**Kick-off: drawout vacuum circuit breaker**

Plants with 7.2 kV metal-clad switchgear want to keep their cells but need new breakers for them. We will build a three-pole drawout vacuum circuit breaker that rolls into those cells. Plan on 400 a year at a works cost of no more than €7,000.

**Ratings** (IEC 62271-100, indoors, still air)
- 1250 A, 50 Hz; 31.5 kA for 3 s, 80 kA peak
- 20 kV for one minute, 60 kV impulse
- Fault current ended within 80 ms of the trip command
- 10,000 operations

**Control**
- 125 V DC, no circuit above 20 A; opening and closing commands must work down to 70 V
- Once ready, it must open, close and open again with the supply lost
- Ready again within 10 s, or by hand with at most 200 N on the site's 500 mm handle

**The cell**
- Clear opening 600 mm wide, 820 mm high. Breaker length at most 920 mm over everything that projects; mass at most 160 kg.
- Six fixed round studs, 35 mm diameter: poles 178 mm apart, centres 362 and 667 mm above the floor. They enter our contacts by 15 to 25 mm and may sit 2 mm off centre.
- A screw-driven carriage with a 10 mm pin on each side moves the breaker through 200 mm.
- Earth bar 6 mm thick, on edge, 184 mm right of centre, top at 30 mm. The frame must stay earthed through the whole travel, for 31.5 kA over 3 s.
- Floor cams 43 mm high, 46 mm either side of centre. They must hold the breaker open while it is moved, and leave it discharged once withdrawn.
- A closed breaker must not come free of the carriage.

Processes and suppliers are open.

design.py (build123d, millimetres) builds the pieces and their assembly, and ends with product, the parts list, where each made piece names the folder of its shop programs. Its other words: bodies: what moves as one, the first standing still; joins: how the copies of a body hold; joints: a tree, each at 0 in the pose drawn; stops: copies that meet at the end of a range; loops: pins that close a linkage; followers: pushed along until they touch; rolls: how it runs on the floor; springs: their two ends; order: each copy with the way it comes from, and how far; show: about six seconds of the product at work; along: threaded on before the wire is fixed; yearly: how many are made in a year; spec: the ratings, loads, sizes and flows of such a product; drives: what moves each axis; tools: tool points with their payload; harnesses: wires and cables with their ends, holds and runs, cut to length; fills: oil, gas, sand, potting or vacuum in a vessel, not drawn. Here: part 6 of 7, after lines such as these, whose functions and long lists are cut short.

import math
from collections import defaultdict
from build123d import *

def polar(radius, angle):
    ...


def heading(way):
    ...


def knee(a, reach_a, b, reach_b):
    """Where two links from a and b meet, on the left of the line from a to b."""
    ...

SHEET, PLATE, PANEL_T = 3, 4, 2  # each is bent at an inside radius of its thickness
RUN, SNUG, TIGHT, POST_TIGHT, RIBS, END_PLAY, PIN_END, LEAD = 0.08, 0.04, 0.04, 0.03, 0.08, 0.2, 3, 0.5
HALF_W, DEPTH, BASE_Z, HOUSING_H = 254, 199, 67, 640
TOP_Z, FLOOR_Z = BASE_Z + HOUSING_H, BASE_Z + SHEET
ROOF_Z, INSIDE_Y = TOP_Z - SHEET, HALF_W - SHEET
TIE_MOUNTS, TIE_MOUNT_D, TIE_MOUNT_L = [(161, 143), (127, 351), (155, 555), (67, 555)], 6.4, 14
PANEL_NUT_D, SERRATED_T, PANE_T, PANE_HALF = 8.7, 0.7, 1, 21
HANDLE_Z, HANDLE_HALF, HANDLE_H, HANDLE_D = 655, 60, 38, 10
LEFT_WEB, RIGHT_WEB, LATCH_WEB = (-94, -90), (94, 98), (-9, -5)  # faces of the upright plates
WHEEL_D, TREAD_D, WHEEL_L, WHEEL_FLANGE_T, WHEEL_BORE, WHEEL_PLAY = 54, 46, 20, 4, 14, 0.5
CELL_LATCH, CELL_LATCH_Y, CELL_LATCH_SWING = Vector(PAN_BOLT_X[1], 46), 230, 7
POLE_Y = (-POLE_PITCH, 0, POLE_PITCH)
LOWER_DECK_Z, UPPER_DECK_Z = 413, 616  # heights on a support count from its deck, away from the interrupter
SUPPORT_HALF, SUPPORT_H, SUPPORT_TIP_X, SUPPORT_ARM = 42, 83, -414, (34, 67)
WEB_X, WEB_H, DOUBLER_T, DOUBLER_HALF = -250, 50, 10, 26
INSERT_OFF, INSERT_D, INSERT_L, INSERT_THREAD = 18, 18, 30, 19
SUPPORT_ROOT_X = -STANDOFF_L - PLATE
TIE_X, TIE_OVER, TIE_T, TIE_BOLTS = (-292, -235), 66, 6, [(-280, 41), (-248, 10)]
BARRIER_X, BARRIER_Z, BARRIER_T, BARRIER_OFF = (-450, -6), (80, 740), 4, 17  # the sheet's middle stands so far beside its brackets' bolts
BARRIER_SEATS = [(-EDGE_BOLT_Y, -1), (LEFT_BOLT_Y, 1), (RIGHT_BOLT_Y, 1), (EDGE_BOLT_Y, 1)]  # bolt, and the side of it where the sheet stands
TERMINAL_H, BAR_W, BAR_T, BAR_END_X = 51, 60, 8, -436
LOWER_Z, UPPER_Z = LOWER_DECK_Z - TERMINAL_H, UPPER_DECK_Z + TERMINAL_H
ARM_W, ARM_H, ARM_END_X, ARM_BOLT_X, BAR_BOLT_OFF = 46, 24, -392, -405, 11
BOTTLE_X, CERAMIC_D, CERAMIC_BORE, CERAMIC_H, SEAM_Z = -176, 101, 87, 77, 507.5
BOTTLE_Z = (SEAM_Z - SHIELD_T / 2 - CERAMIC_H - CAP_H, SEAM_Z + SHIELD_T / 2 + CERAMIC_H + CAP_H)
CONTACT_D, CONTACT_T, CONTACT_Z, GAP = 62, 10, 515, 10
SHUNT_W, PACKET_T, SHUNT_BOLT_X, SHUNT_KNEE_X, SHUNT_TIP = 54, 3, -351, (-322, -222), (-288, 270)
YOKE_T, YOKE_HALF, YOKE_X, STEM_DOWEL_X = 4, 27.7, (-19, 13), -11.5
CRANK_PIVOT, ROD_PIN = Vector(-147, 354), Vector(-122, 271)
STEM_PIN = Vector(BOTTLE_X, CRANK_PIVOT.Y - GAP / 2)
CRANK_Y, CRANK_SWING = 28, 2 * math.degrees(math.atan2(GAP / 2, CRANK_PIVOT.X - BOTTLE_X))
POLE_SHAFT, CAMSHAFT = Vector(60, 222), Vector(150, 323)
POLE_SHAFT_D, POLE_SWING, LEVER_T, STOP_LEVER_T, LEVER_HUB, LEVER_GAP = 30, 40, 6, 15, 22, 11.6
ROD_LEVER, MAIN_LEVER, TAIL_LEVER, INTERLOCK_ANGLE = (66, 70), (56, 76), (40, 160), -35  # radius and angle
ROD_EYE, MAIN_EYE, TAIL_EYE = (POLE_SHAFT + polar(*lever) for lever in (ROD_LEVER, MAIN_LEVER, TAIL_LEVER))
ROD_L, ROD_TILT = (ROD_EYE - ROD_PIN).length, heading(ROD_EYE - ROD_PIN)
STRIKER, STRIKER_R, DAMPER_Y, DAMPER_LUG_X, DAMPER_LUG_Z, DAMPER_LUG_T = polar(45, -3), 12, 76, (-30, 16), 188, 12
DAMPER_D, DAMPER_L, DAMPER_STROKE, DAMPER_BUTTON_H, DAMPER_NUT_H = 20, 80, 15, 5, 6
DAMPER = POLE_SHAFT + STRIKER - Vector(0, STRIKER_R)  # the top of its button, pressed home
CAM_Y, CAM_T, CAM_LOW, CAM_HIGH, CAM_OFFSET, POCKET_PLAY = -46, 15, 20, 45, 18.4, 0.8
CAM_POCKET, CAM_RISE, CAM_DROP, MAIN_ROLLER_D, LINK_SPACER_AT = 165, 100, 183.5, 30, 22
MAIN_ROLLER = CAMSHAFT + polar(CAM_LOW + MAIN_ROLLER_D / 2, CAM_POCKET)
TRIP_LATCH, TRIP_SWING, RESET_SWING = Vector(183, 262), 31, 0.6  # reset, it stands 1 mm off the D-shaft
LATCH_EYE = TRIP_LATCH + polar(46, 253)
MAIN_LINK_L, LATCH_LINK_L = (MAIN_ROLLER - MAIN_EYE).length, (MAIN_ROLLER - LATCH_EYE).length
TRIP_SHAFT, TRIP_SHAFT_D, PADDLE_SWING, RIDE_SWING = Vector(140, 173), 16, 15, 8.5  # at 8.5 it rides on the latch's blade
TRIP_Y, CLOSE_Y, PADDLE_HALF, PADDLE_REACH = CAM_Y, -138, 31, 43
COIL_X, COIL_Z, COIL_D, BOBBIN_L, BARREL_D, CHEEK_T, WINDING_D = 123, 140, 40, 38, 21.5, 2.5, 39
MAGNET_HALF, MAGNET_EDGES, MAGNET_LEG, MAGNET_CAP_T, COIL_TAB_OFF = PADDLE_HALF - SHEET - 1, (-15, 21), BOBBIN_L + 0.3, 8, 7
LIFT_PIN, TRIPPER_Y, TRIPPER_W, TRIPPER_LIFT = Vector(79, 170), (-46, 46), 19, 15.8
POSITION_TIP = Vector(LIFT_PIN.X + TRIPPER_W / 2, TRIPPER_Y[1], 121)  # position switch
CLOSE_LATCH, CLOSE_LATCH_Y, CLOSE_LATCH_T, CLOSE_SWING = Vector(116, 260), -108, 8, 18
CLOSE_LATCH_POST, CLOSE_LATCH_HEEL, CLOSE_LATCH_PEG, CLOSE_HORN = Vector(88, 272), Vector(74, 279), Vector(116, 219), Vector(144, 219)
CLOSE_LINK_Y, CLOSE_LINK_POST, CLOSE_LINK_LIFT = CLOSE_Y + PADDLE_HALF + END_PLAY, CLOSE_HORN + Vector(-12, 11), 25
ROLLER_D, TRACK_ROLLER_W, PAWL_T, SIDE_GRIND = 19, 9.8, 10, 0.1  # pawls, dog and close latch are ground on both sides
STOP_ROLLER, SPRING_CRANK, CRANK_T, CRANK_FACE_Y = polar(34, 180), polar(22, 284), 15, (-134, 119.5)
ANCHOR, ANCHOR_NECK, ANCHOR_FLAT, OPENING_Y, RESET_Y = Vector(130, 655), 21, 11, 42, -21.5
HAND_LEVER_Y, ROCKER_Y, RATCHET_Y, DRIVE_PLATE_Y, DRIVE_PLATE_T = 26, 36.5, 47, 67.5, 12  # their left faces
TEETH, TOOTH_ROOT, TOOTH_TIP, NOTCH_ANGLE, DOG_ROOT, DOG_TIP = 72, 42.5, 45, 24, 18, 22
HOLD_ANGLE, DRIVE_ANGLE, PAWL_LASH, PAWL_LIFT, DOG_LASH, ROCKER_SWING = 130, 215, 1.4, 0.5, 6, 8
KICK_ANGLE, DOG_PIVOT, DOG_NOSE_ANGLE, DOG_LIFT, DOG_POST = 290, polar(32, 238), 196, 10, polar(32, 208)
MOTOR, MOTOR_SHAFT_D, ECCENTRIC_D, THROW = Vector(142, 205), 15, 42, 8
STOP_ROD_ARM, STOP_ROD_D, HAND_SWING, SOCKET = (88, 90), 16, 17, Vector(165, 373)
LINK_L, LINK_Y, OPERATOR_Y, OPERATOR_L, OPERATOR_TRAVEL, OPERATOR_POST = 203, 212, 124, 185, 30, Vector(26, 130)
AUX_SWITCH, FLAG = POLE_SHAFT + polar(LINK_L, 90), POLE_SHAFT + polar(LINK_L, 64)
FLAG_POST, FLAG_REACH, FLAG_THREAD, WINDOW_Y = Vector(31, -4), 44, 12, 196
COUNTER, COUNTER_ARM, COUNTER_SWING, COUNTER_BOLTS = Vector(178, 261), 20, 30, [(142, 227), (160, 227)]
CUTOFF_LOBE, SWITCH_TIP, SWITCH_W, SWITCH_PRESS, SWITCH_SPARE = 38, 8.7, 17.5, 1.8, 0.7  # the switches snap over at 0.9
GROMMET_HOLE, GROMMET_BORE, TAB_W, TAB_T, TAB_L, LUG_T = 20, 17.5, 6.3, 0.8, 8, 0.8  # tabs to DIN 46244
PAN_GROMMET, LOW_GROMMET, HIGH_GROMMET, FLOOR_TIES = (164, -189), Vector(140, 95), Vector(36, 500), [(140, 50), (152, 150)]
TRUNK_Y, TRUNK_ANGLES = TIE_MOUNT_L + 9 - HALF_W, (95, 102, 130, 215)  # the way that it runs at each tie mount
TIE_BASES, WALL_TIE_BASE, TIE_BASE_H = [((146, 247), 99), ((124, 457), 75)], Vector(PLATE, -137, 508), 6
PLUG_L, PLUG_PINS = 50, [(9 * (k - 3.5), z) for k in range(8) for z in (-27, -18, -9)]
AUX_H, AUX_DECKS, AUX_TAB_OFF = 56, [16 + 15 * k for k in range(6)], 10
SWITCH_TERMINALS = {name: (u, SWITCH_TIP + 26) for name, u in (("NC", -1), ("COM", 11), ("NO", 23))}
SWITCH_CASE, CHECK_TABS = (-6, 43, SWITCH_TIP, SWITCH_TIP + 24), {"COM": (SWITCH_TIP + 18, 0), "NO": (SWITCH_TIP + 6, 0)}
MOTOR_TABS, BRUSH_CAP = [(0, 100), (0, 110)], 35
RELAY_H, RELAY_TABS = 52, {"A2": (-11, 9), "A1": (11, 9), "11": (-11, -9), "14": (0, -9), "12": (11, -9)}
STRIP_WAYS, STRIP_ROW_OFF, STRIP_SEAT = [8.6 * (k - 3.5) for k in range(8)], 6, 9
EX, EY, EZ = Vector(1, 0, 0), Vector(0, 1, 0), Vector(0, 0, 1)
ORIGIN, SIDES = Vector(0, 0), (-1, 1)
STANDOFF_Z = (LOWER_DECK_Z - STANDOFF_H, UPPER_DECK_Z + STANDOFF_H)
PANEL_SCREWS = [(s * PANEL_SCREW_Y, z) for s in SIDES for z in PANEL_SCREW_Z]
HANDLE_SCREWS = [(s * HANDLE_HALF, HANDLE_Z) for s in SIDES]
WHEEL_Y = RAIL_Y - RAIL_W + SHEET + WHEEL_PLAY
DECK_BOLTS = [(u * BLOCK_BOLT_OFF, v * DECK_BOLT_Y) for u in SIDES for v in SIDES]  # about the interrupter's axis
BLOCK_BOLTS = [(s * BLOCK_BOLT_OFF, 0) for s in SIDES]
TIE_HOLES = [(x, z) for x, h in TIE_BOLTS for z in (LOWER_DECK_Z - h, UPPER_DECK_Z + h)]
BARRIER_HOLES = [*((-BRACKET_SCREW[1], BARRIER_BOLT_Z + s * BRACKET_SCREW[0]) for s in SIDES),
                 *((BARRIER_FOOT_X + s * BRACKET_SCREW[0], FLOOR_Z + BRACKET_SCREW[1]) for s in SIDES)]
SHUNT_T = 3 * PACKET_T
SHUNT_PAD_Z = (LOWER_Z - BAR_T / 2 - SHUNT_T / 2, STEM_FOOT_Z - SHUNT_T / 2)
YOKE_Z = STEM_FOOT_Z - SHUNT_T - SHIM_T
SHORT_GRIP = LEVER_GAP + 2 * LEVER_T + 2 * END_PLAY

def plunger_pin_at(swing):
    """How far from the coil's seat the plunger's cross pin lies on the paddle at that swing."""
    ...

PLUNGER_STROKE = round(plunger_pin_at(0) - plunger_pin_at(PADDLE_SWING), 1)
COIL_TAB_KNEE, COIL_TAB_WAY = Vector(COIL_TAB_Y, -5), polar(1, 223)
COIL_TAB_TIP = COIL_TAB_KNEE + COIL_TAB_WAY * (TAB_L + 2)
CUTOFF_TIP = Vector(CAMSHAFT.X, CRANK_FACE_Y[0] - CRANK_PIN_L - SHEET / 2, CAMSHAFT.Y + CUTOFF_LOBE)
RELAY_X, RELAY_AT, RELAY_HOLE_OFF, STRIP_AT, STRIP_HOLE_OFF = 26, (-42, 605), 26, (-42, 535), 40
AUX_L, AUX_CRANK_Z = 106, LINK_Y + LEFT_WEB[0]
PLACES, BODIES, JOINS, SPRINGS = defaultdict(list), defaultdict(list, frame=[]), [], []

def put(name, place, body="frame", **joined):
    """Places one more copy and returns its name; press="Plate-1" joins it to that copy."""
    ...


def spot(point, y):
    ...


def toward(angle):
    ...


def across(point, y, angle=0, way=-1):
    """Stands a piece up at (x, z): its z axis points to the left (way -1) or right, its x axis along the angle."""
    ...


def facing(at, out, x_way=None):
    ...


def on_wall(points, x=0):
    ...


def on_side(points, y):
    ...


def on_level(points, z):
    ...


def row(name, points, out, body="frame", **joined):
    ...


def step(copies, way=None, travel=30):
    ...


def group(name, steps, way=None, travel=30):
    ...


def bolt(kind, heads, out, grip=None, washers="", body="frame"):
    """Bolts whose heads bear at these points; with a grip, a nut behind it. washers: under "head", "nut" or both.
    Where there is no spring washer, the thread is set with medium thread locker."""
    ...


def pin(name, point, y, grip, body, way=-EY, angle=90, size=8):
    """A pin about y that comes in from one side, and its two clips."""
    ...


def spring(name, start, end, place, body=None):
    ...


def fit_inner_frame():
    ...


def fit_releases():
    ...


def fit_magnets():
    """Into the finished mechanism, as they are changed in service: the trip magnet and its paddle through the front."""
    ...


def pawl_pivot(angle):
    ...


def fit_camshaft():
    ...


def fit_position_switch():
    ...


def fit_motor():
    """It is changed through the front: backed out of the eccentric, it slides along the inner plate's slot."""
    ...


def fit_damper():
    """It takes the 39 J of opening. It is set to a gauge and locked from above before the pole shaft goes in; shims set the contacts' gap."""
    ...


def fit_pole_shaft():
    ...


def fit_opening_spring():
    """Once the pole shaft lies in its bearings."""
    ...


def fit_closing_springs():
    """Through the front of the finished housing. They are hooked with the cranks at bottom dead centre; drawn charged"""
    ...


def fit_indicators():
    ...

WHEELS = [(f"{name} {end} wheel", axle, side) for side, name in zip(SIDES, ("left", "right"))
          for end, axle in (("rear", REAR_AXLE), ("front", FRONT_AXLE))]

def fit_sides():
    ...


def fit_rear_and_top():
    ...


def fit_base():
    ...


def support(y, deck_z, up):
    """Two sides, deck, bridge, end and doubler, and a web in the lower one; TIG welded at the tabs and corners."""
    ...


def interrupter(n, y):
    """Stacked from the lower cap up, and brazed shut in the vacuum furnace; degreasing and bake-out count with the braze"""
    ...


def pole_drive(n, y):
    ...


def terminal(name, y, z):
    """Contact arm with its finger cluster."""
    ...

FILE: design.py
def fit_pole(n, y):
    stem, axis = f"stem {n}", Vector(BOTTLE_X, y)

    def pair(x, z):
        return [Vector(x, y + s * BAR_BOLT_OFF, z) for s in SIDES]

    bottle = [*group(f"brazed interrupter {n}", interrupter(n, y)),
              step(put("Guide bush", Pos(BOTTLE_X, y, BOTTLE_Z[0]), glue=f"Lower cap-{n}"), -EZ, 60),
              step(put("Small dowel", Pos(BOTTLE_X + STEM_DOWEL_X, y, YOKE_Z - YOKE_T + 0.5), stem, press=f"Moving stem-{n}"), -EZ)]
    ends = ("frame", Vector(SHUNT_BOLT_X, y, SHUNT_PAD_Z[0])), (stem, Vector(BOTTLE_X, y, SHUNT_PAD_Z[1]))
    low_heads, high_heads = (on_wall([(y + s * INSERT_OFF, z) for s in SIDES], SUPPORT_ROOT_X - DOUBLER_T) for z in STANDOFF_Z)
    upper = [*group(f"upper support {n}", support(y, UPPER_DECK_Z, 1)),
             *bolt("Bolt M10x30", high_heads, -EX),  # captive behind the block, they are screwed home once the pole stands at the wall
             step(put("Stem block", Pos(BOTTLE_X, y, UPPER_DECK_Z + SHEET)), EZ, 90), step(put("Upper bar", Pos(0, y, UPPER_Z)), EZ, 8),
             *bolt("Bolt M8x20", [axis + at for at in on_level(DECK_BOLTS, UPPER_DECK_Z)], -EZ),
             *bolt("Bolt M8x25", [axis + at for at in on_level(BLOCK_BOLTS, UPPER_Z + BAR_T / 2)], EZ, washers="head"),
             *terminal(f"upper terminal {n}", y, UPPER_Z),
             *bolt("Bolt M8x45", pair(ARM_BOLT_X, UPPER_Z + ARM_H / 2 + SHEET), EZ, ARM_H + SHEET, "nut")]
    steps = [*group(f"lower support {n}", support(y, LOWER_DECK_Z, -1)), *group(f"interrupter {n}", bottle, EZ, 45),
             step(put("Lower bar", Pos(0, y, LOWER_Z)), EZ, 60), *terminal(f"lower terminal {n}", y, LOWER_Z),
             *bolt("Bolt M8x45", pair(ARM_BOLT_X, LOWER_Z + ARM_H / 2), EZ, ARM_H + SHEET, "head nut"),
             *(step(spring(f"{name} shunt", *ends, Pos(0, y)), -EZ, 60) for name in ("Inner", "Middle", "Outer")),
             *bolt("Bolt M8x30", pair(SHUNT_BOLT_X, LOWER_Z + BAR_T / 2), EZ, SHUNT_T + BAR_T, "head nut"),
             step(put("Yoke shim", Pos(BOTTLE_X, y, YOKE_Z), stem), -EZ, 50),
             step(put("Stem yoke", Pos(BOTTLE_X, y, YOKE_Z), stem), -EZ, 50),
             *bolt("Bolt M12x40", [axis + EZ * (YOKE_Z - YOKE_T)], -EZ, washers="head", body=stem),
             *group(f"pole drive {n}", pole_drive(n, y), [[22, 0, 0], [0, 0, -60]]),
             step(put("Pivot pin", across(CRANK_PIVOT, y)), -EY, 2 * (SUPPORT_HALF + PIN_END)),
             step([put("Split washer", across(CRANK_PIVOT, y + s * SUPPORT_HALF, 270, s), clamp=f"Pivot pin-{n}") for s in SIDES], -EZ, 18),
             *group(f"pole head {n}", upper, EZ, 60),
             *bolt("Bolt M12x40", [axis + EZ * (UPPER_Z + BAR_T / 2)], EZ, washers="head")]
    for side in SIDES:
        face = y + side * (SUPPORT_HALF + TIE_T)
        steps += [step(put("Tie plate", across(ORIGIN, face - side * TIE_T / 2)), EY * side),
                  *(step(row("Nut M8", on_side(holes, y + side * (SUPPORT_HALF - SHEET)), EY * -side), way, 55)
                    for holes, way in ((TIE_HOLES[::2], EZ), (TIE_HOLES[1::2], -EZ))),
                  step(row("Tie screw", on_side(TIE_HOLES, face), EY * side), EY * side)]
    out = EY * (-28 if y > 0 else 28)  # the rod's pin comes through the open front: under the camshaft, or over the cam
    pin_way = [out, EZ * -12, EX * 130] if y else [out, Vector(-12, 0, 35), -out, EZ * 135, EX * 140]
    return [*group(f"pole {n}", steps, -EX, 130),
            step(row("Bolt M10x30", low_heads, -EX), [EX * -31, EZ * -55, EX * 35, EZ * -150]),
            *pin("Short pin", ROD_EYE, y, SHORT_GRIP, "pole shaft", pin_way, 30)]


def fit_barriers():
    """Let down beside their brackets once the poles stand."""
    steps = []
    for y, side in BARRIER_SEATS:
        middle = y + side * BARRIER_OFF
        steps += [step(put("Pole barrier", across(ORIGIN, middle)), EZ, 60),
                  *bolt("Bolt M6x12", on_side(BARRIER_HOLES, middle + side * BARRIER_T / 2), EY * side, washers="head")]
    return steps


def fit_wire_ways():
    return [step(row("Tie mount", on_level(FLOOR_TIES, BASE_Z), -EZ, snap="Bottom pan-1"), -EZ, 20),
            step(row("Sheet grommet", on_level([PAN_GROMMET], FLOOR_Z), -EZ, snap="Bottom pan-1"), EZ, 12)]


def fit_panel():
    """The serrated washers bite through its coat and earth it."""
    panel, face = put("Front panel", Pos(DEPTH, 0)), DEPTH + PANEL_T
    pane = put("Window pane", facing(Vector(face, WINDOW_Y, COUNTER.Y), EX), glue=panel)
    steps = [step(panel), step(pane, EX), step(put("Handle", facing(Vector(face, 0, HANDLE_Z), EX)), EX),
             *bolt("Screw M5x8", on_wall(HANDLE_SCREWS, DEPTH), -EX)]
    return [*group("front panel", steps, EX, 50), step(row("Serrated washer", on_wall(PANEL_SCREWS, face), EX), EX, 6),
            *bolt("Screw M6x12", on_wall(PANEL_SCREWS, face + SERRATED_T), EX)]


POLES = list(enumerate(POLE_Y, 1))
ORDER = [*fit_inner_frame(), *fit_releases(), *fit_position_switch(), *fit_camshaft(), *fit_damper(), *fit_pole_shaft(),
         *fit_indicators(), *fit_sides(), *fit_motor(), *fit_magnets(), fit_opening_spring(), *fit_rear_and_top(), *fit_base(),
         *(s for n, y in POLES for s in fit_pole(n, y)), *fit_barriers(), *fit_wire_ways(), *fit_closing_springs(), *fit_panel()]


# ---------------------------------------------------------------- control wiring
def wire_end(copy, by, out, pins, along=EX):
    """Terminals of a unit, given in its own coordinates; along is a screw's axis or the width of a tab."""
    name, _, n = copy.rpartition("-")
    plane = Plane(PLACES[name][int(n) - 1])
    at = {str(pin): plane.from_local_coords(Vector(p)) for pin, p in (pins.items() if isinstance(pins, dict) else enumerate(pins, 1))}
    out, along = (plane.from_local_coords(way) - plane.origin for way in (out, along))
    return {"on": copy, "by": by, "at": sum(at.values(), ORIGIN) / len(at), "pins": at, "out": out, "row": along}


def strip_row(side):
    return wire_end("Terminal strip-1", "ring M3", EY * side, [(u, side * STRIP_ROW_OFF, STRIP_SEAT) for u in STRIP_WAYS], EZ)


def switch_end(n, out, *used):
    return wire_end(f"Limit switch-{n}", "ring M4", out, {name: SWITCH_TERMINALS[name] for name in used}, EY)


def coil_tabs(n):
    out, (y, z, _) = Vector(0, COIL_TAB_WAY.X, COIL_TAB_WAY.Y), COIL_TAB_TIP
    return [wire_end(f"Coil tab-{2 * n - k}", "spade 6.3", out, [(0, y, z)]) for k in (1, 0)]


def circuit(amps, *wires):
    """Switchboard wire, each from a terminal to the next: (net, from, to)."""
    return [[*wire, "AWG14 grey", amps] for wire in wires]


def low(y):
    return spot(LOW_GROMMET, y)


# Decks of the auxiliary switch: 1-2 a, anti-pump; 3-4 b, close; 5-6 and 7-8 a, trip; 9-10 a and 11-12 b, the cell's lamps.
MAIN_HARNESS = {
    "name": "Control", "after": "Sheet grommet-1",
    "ends": {"plug": wire_end("Control plug-1", "ferrule", EX, {k: (PLUG_L / 2, *PLUG_PINS[k - 1]) for k in range(1, 14) if k % 3}, EY),
             "strip": strip_row(-1),
             "aux": wire_end("Auxiliary switch-1", "spade 6.3", EY, [(s * AUX_TAB_OFF, AUX_H / 2 + TAB_L, z) for z in AUX_DECKS for s in SIDES]),
             "check": wire_end("Check switch-1", "spade 6.3", EX, {pin: (SWITCH_CASE[1] + TAB_L, *at) for pin, at in CHECK_TABS.items()}, EY),
             "position": switch_end(1, -EZ, "NC", "COM"),
             "cutoff": switch_end(2, EZ, "NC", "COM", "NO"),
             **dict(zip(("trip_in", "trip_out", "close_in", "close_out"), coil_tabs(1) + coil_tabs(2))),
             "motor": wire_end("Motor case-1", "spade 6.3", EY, [(u, BRUSH_CAP + TAB_L, z) for u, z in MOTOR_TABS])},
    "holds": {**{f"t{n}": {"tie": f"Tie mount-{n}", "at": spot(p, TRUNK_Y), "along": toward(angle)}
                 for n, (p, angle) in enumerate(zip(TIE_MOUNTS, TRUNK_ANGLES), 1)},
              **{f"t{n}": {"tie": f"Tie mount-{n}", "at": Vector(*p, BASE_Z + TIE_MOUNT_L + 4), "along": EY} for n, p in enumerate(FLOOR_TIES, 5)},
              **{f"s{n}": {"tie": f"Tie base-{n}", "at": spot(p, TIE_BASE_H + 10 - INSIDE_Y), "along": toward(angle)}
                 for n, (p, angle) in enumerate(TIE_BASES, 1)},
              "s3": {"tie": "Tie base-3", "at": WALL_TIE_BASE + EX * (TIE_BASE_H + 6.5), "along": EY},
              "b1": {"at": low(CLOSE_Y - 45), "along": EY},
              "b2": {"at": low(LEFT_WEB[1] + 8), "along": EY},
              "b3": {"at": low(LATCH_WEB[1] + 8), "along": EY},
              "b4": {"at": Vector(35, -190, 523), "along": EY}},
    "runs": [{"via": ["plug", 130, Vector(*PAN_GROMMET, BASE_Z), "t1", 108, "s1", 108, "t2"], "cover": "sleeve"},
             {"via": ["t2", 112, "s2", 112, "t3", 100, "t4", 70, "b4"], "cover": "ties"},
             {"via": ["b4", 60, "s3", 165, spot(HIGH_GROMMET, LEFT_WEB[0]), Vector(50, -55, 470), "strip"], "cover": "ties"},
             {"via": ["t1", 80, "b1", 102, low(LEFT_WEB[0]), "b2", 87, low(LATCH_WEB[0]), "b3"], "cover": "ties"},
             ["b3", 48, "t5", 105, low(RIGHT_WEB[0]), "t6", 100, "motor"],
             ["b3", 115, Vector(176, 14, 122), "check"], ["b3", 60, "position"],
             ["t2", 65, "cutoff"], ["b4", 80, "aux"],
             ["b1", 82, "close_in"], ["b1", 92, "close_out"], ["b2", 78, "trip_in"], ["b2", 88, "trip_out"]],
    "wires": [*circuit(4, ("+125V", "plug.1", "position.COM"), ("MOTOR", "position.NC", "motor.1"), ("MOTOR1", "motor.2", "cutoff.NC")),
              *circuit(7, ("CLOSE", "plug.4", "strip.4"), ("CLOSE1", "strip.8", "check.COM"), ("CLOSE2", "check.NO", "aux.3"),
                       ("CLOSE3", "aux.4", "close_in.1"), ("CLOSE4", "close_out.1", "cutoff.NO"),
                       ("0V", "cutoff.COM", "strip.2"), ("0V", "strip.1", "plug.2")),
              *circuit(7, ("TRIP", "plug.5", "aux.5"), ("TRIP1", "aux.6", "trip_in.1"), ("TRIP2", "trip_out.1", "aux.8"),
                       ("TRIP_0V", "aux.7", "plug.7")),
              *circuit(0.1, ("CLOSE", "strip.5", "aux.1"), ("PICKUP", "aux.2", "strip.6"),
                       ("ON1", "plug.8", "aux.9"), ("ON2", "aux.10", "plug.10"), ("OFF1", "plug.11", "aux.11"), ("OFF2", "aux.12", "plug.13"))]}
RELAY_HARNESS = {
    "name": "Anti-pump", "after": "@relay bracket",
    "ends": {"strip": strip_row(1),
             "relay": wire_end("Relay-1", "spade 6.3", EZ, {pin: (*at, RELAY_H + TAB_L) for pin, at in RELAY_TABS.items()})},
    "runs": [["strip", 120, Vector(75, RELAY_AT[0], 571), "relay"]],
    "wires": [*circuit(7, ("CLOSE", "strip.4", "relay.11"), ("CLOSE1", "relay.12", "strip.8")),
              *circuit(0.1, ("PICKUP", "relay.14", "strip.6"), ("PICKUP", "strip.7", "relay.A1"), ("0V", "relay.A2", "strip.3"))]}


# ---------------------------------------------------------------- motion
def hinge(body, point, y, on="frame", **more):
    return {"name": body, "type": "hinge", "on": on, "moves": body, "at": spot(point, y), "axis": -EY, **more}


def slide(body, at, axis, travel, on="frame", back=0, **more):
    return {"name": body, "type": "slide", "on": on, "moves": body, "at": at, "axis": axis, "range": [-back, travel], **more}


def loop(first, second, point, y, **more):
    return {"between": [first, second], "at": spot(point, y), "axis": -EY, **more}


def eye(lever, swing=POLE_SWING):
    """Where a lever of the pole shaft ends at that swing."""
    return POLE_SHAFT + polar(lever[0], lever[1] + swing)


CLOSED_PIN = CRANK_PIVOT + (ROD_PIN - CRANK_PIVOT).rotate(Axis.Z, -CRANK_SWING)
ROD_SWING = POLE_SWING + ROD_TILT - heading(eye(ROD_LEVER) - CLOSED_PIN)
OPERATOR_SWING = POLE_SWING + heading(TAIL_EYE - OPERATOR_POST) - heading(eye(TAIL_LEVER) - OPERATOR_POST)


def wipe(swing):
    """How far the contact springs are pressed together at that swing of the pole shaft."""
    return max(0, round(ROD_L - (eye(ROD_LEVER, swing) - CLOSED_PIN).length + 0.05, 1))


def cam_turn(swing):
    """The turn of the camshaft that brings the pole shaft to that swing."""
    roller = knee(eye(MAIN_LEVER, swing), MAIN_LINK_L, LATCH_EYE, LATCH_LINK_L)
    centre = knee(roller, CAM_HIGH - CAM_OFFSET + MAIN_ROLLER_D / 2, CAMSHAFT, CAM_OFFSET)
    return round((heading(centre - CAMSHAFT) - CAM_POCKET + CAM_RISE) % 360)


def poles_at(swing, latch=0):
    return {"pole shaft": swing, "trip latch": latch, "counter arm": -COUNTER_SWING * swing / POLE_SWING,
            **{f"retainer {n}": wipe(swing) for n, _ in POLES}}


def charging(ratchet, camshaft, seconds):
    """The motor steps the ratchet on by a tooth a turn."""
    return {"move": {"motor shaft": ratchet * TEETH, "ratchet": ratchet, "camshaft": camshaft}, "seconds": seconds, "steady": True}


# The pawls let the ratchet turn one way only, and the backstop brakes the camshaft when it swings back
# The D-shaft catches the trip latch at 0; let go, the links swing it, and the reset spring brings it back to its pin
# The stems' range is that of new contacts; it grows by their erosion
TRIP_PULLED, CLOSE_PULLED = ({f"{name} plunger": PLUNGER_STROKE, paddle: -PADDLE_SWING}
                             for name, paddle in (("trip", "trip shaft"), ("close", "close paddle")))
RATCHET_MID_Y, TRIPPED = RATCHET_Y + PAWL_T / 2, {**TRIP_PULLED, "trip latch": -TRIP_SWING}
JOINTS = [hinge("motor shaft", MOTOR, RIGHT_WEB[1]),
          hinge("rocker", CAMSHAFT, ROCKER_Y + PAWL_T / 2, range=[0, ROCKER_SWING]),
          hinge("drive pawl", pawl_pivot(DRIVE_ANGLE - PAWL_LASH), RATCHET_MID_Y, "rocker", range=[-6, 1]),
          hinge("hand lever", CAMSHAFT, HAND_LEVER_Y + PAWL_T / 2, range=[0, HAND_SWING]),
          hinge("holding pawl", pawl_pivot(HOLD_ANGLE), RATCHET_MID_Y, "hand lever", range=[-6, 1]),
          hinge("ratchet", CAMSHAFT, RATCHET_MID_Y),
          hinge("camshaft", CAMSHAFT, 0, holds_by=["Track roller-2", "Close latch-1"], after={**TRIPPED, **CLOSE_PULLED}),
          hinge("drive dog", CAMSHAFT + DOG_PIVOT, DRIVE_PLATE_Y - PAWL_T / 2, "camshaft", range=[-DOG_LIFT, 2]),
          hinge("close paddle", TRIP_SHAFT, CLOSE_Y, range=[-PADDLE_SWING, 0]),
          hinge("close link", CLOSE_HORN, CLOSE_LINK_Y + SHEET / 2, "close paddle", range=[-CLOSE_LINK_LIFT, CLOSE_SWING]),
          hinge("close latch", CLOSE_LATCH, CLOSE_LATCH_Y - CLOSE_LATCH_T / 2, range=[0, CLOSE_SWING]),
          hinge("trip shaft", TRIP_SHAFT, TRIP_Y, range=[-PADDLE_SWING, 0]),
          hinge("trip latch", TRIP_LATCH, CAM_Y, range=[-TRIP_SWING, RESET_SWING], after=TRIP_PULLED, holds_by="load"),
          hinge("latch link", LATCH_EYE, CAM_Y, "trip latch"),
          hinge("pole shaft", POLE_SHAFT, 0, range=[0, POLE_SWING], after=TRIPPED),
          hinge("main link", MAIN_EYE, CAM_Y, "pole shaft"),
          hinge("main roller", MAIN_ROLLER, CAM_Y, "main link"),
          hinge("auxiliary link", TAIL_EYE, -LINK_Y, "pole shaft", range=[-POLE_SWING, 0], after=TRIPPED),

          hinge("auxiliary switch", AUX_SWITCH, LEFT_WEB[0] - AUX_L, range=[0, POLE_SWING], after=TRIPPED),
          hinge("flag link", TAIL_EYE, LINK_Y, "pole shaft", range=[-POLE_SWING, 0], after=TRIPPED),
          hinge("contact flag", FLAG, LINK_Y, range=[0, POLE_SWING], after=TRIPPED),
          hinge("counter arm", COUNTER, WINDOW_Y, range=[-COUNTER_SWING, 0], after={**TRIPPED, "pole shaft": POLE_SWING / 2}),
          hinge("cell switch operator", TAIL_EYE, OPERATOR_Y, "pole shaft", range=[-OPERATOR_SWING, 0], after=TRIPPED),
          hinge("cell latch", CELL_LATCH, 0, range=[-CELL_LATCH_SWING, 0], holds_by="hand"),
          *(hinge(body, axle, side * (WHEEL_Y + WHEEL_L / 2)) for body, axle, side in WHEELS),
          slide("close tripper", spot(LIFT_PIN, TRIPPER_Y[0]), EZ, TRIPPER_LIFT, after=CLOSE_PULLED, holds_by="load"),
          slide("trip tripper", spot(LIFT_PIN, TRIPPER_Y[1]), EZ, TRIPPER_LIFT, after=TRIP_PULLED, holds_by="load"),
          slide("trip plunger", Vector(COIL_X + MAGNET_LEG, TRIP_Y, COIL_Z), -EX, PLUNGER_STROKE),
          slide("close plunger", Vector(COIL_X + MAGNET_LEG, CLOSE_Y, COIL_Z), -EX, PLUNGER_STROKE),
          slide("damper rod", spot(DAMPER, DAMPER_Y), EZ, DAMPER_STROKE),
          slide("position plunger", POSITION_TIP, EX, SWITCH_PRESS + SWITCH_SPARE),
          slide("cutoff plunger", CUTOFF_TIP, -EZ, SWITCH_PRESS, back=SWITCH_SPARE),
          slide("latch check plunger", spot(LIFT_PIN, LATCH_WEB[1] + SWITCH_W / 2), EZ, SWITCH_PRESS, back=SWITCH_SPARE)]
LOOPS = [loop("main link", "latch link", MAIN_ROLLER, CAM_Y),
         loop("auxiliary link", "auxiliary switch", AUX_SWITCH + polar(*TAIL_LEVER), -LINK_Y),
         loop("flag link", "contact flag", FLAG + polar(*TAIL_LEVER), LINK_Y),
         loop("cell switch operator", "frame", OPERATOR_POST, OPERATOR_Y, type="slot", along=toward(heading(TAIL_EYE - OPERATOR_POST)))]
FOLLOWERS = [{"joint": "rocker", "between": ["Track roller-1", "Eccentric-1"], "toward": -1},
             {"joint": "drive pawl", "between": ["Pawl-2", "Ratchet wheel-1"], "toward": 1},
             {"joint": "holding pawl", "between": ["Pawl-1", "Ratchet wheel-1"], "toward": 1},
             {"joint": "drive dog", "between": ["Drive dog-1", "Ratchet wheel-1", "Long post-1"], "toward": -1},
             {"joint": "trip shaft", "between": ["Trip paddle-1", "Small dowel-1"], "toward": 1},
             {"joint": "close paddle", "between": ["Close paddle-1", "Small dowel-2"], "toward": 1},
             {"joint": "close latch", "between": ["Latch peg-1", "Close link-1"], "toward": -1},
             {"joint": "close link", "between": ["Close link-1", "Latch peg-1", "Tail lever-3"], "toward": 1},
             {"joint": "damper rod", "between": ["Damper rod-1", "Stop lever-1"], "toward": 1},
             {"joint": "position plunger", "between": ["Switch plunger-1", "Floor tripper-2"], "toward": -1},
             {"joint": "cutoff plunger", "between": ["Switch plunger-2", "Cutoff cam-1"], "toward": 1},
             {"joint": "latch check plunger", "between": ["Check plunger-1", "Lift pin-1"], "toward": 1}]
for n, y in POLES:
    JOINTS += [hinge(f"rod {n}", ROD_EYE, y, "pole shaft", range=[-ROD_SWING, 0], after=TRIPPED),
               slide(f"retainer {n}", spot(ROD_PIN, y), toward(ROD_TILT), wipe(POLE_SWING), f"rod {n}",
                     after={**TRIPPED, "pole shaft": POLE_SWING / 2}),
               hinge(f"bell crank {n}", CRANK_PIVOT, y),
               slide(f"stem {n}", Vector(BOTTLE_X, y, BOTTLE_Z[0]), EZ, GAP, after={**TRIPPED, f"retainer {n}": 0})]
    LOOPS += [loop(f"retainer {n}", f"bell crank {n}", ROD_PIN, y),
              loop(f"stem {n}", f"bell crank {n}", STEM_PIN, y, type="slot", along=EX)]

# The cam drives the pole shaft through the main roller; once the contacts touch, the rods run on into their springs.
RACKING = 200
CLOSING = (4, 8, 12, 18, 24, 28, 32, 36, 39, POLE_SWING)
DOG_TAKE_UP, DEAD_CENTRE = DOG_LASH - 2, round((heading(CAMSHAFT - ANCHOR) - heading(SPRING_CRANK)) % 360)
UNLATCHED = {"cell latch": -CELL_LATCH_SWING, "trip plunger": PLUNGER_STROKE, "trip tripper": TRIPPER_LIFT}


def racking(to):
    return [{"move": UNLATCHED, "seconds": 0.15}, {"move": {"roll": to}, "seconds": 0.7},
            {"move": dict.fromkeys(UNLATCHED, 0), "seconds": 0.15}]


SLACK, RIDE_STROKE = DEAD_CENTRE - 180, round(plunger_pin_at(0) - plunger_pin_at(RIDE_SWING) + 0.05, 1)
SHOW = [*racking(-RACKING),
        {"move": {"close plunger": PLUNGER_STROKE, **poles_at(0)}, "seconds": 0.2},
        *({"move": {"camshaft": cam_turn(swing) - 3, "close plunger": PLUNGER_STROKE * (swing < 30), **poles_at(swing)},
           "seconds": 0.1, "steady": True} for swing in CLOSING),
        {"move": {"camshaft": SLACK}, "seconds": 0.15, "steady": True},
        charging(DOG_TAKE_UP + SLACK, SLACK, 0.6), charging(DOG_TAKE_UP + DEAD_CENTRE, DEAD_CENTRE, 1.4), charging(360, 360, 0.1),
        {"move": {"trip plunger": PLUNGER_STROKE}, "seconds": 0.2},
        {"move": poles_at(26, -20), "seconds": 0.2, "steady": True},
        {"move": {**poles_at(0, -TRIP_SWING), "trip plunger": RIDE_STROKE}, "seconds": 0.4, "steady": True},
        {"move": poles_at(0), "seconds": 0.3},
        {"move": {"trip plunger": 0}, "seconds": 0.15},
        *racking(0)]

product = {
    "name": "Drawout vacuum circuit breaker, 7.2 kV, 1250 A, 31.5 kA",
    "yearly": 400,
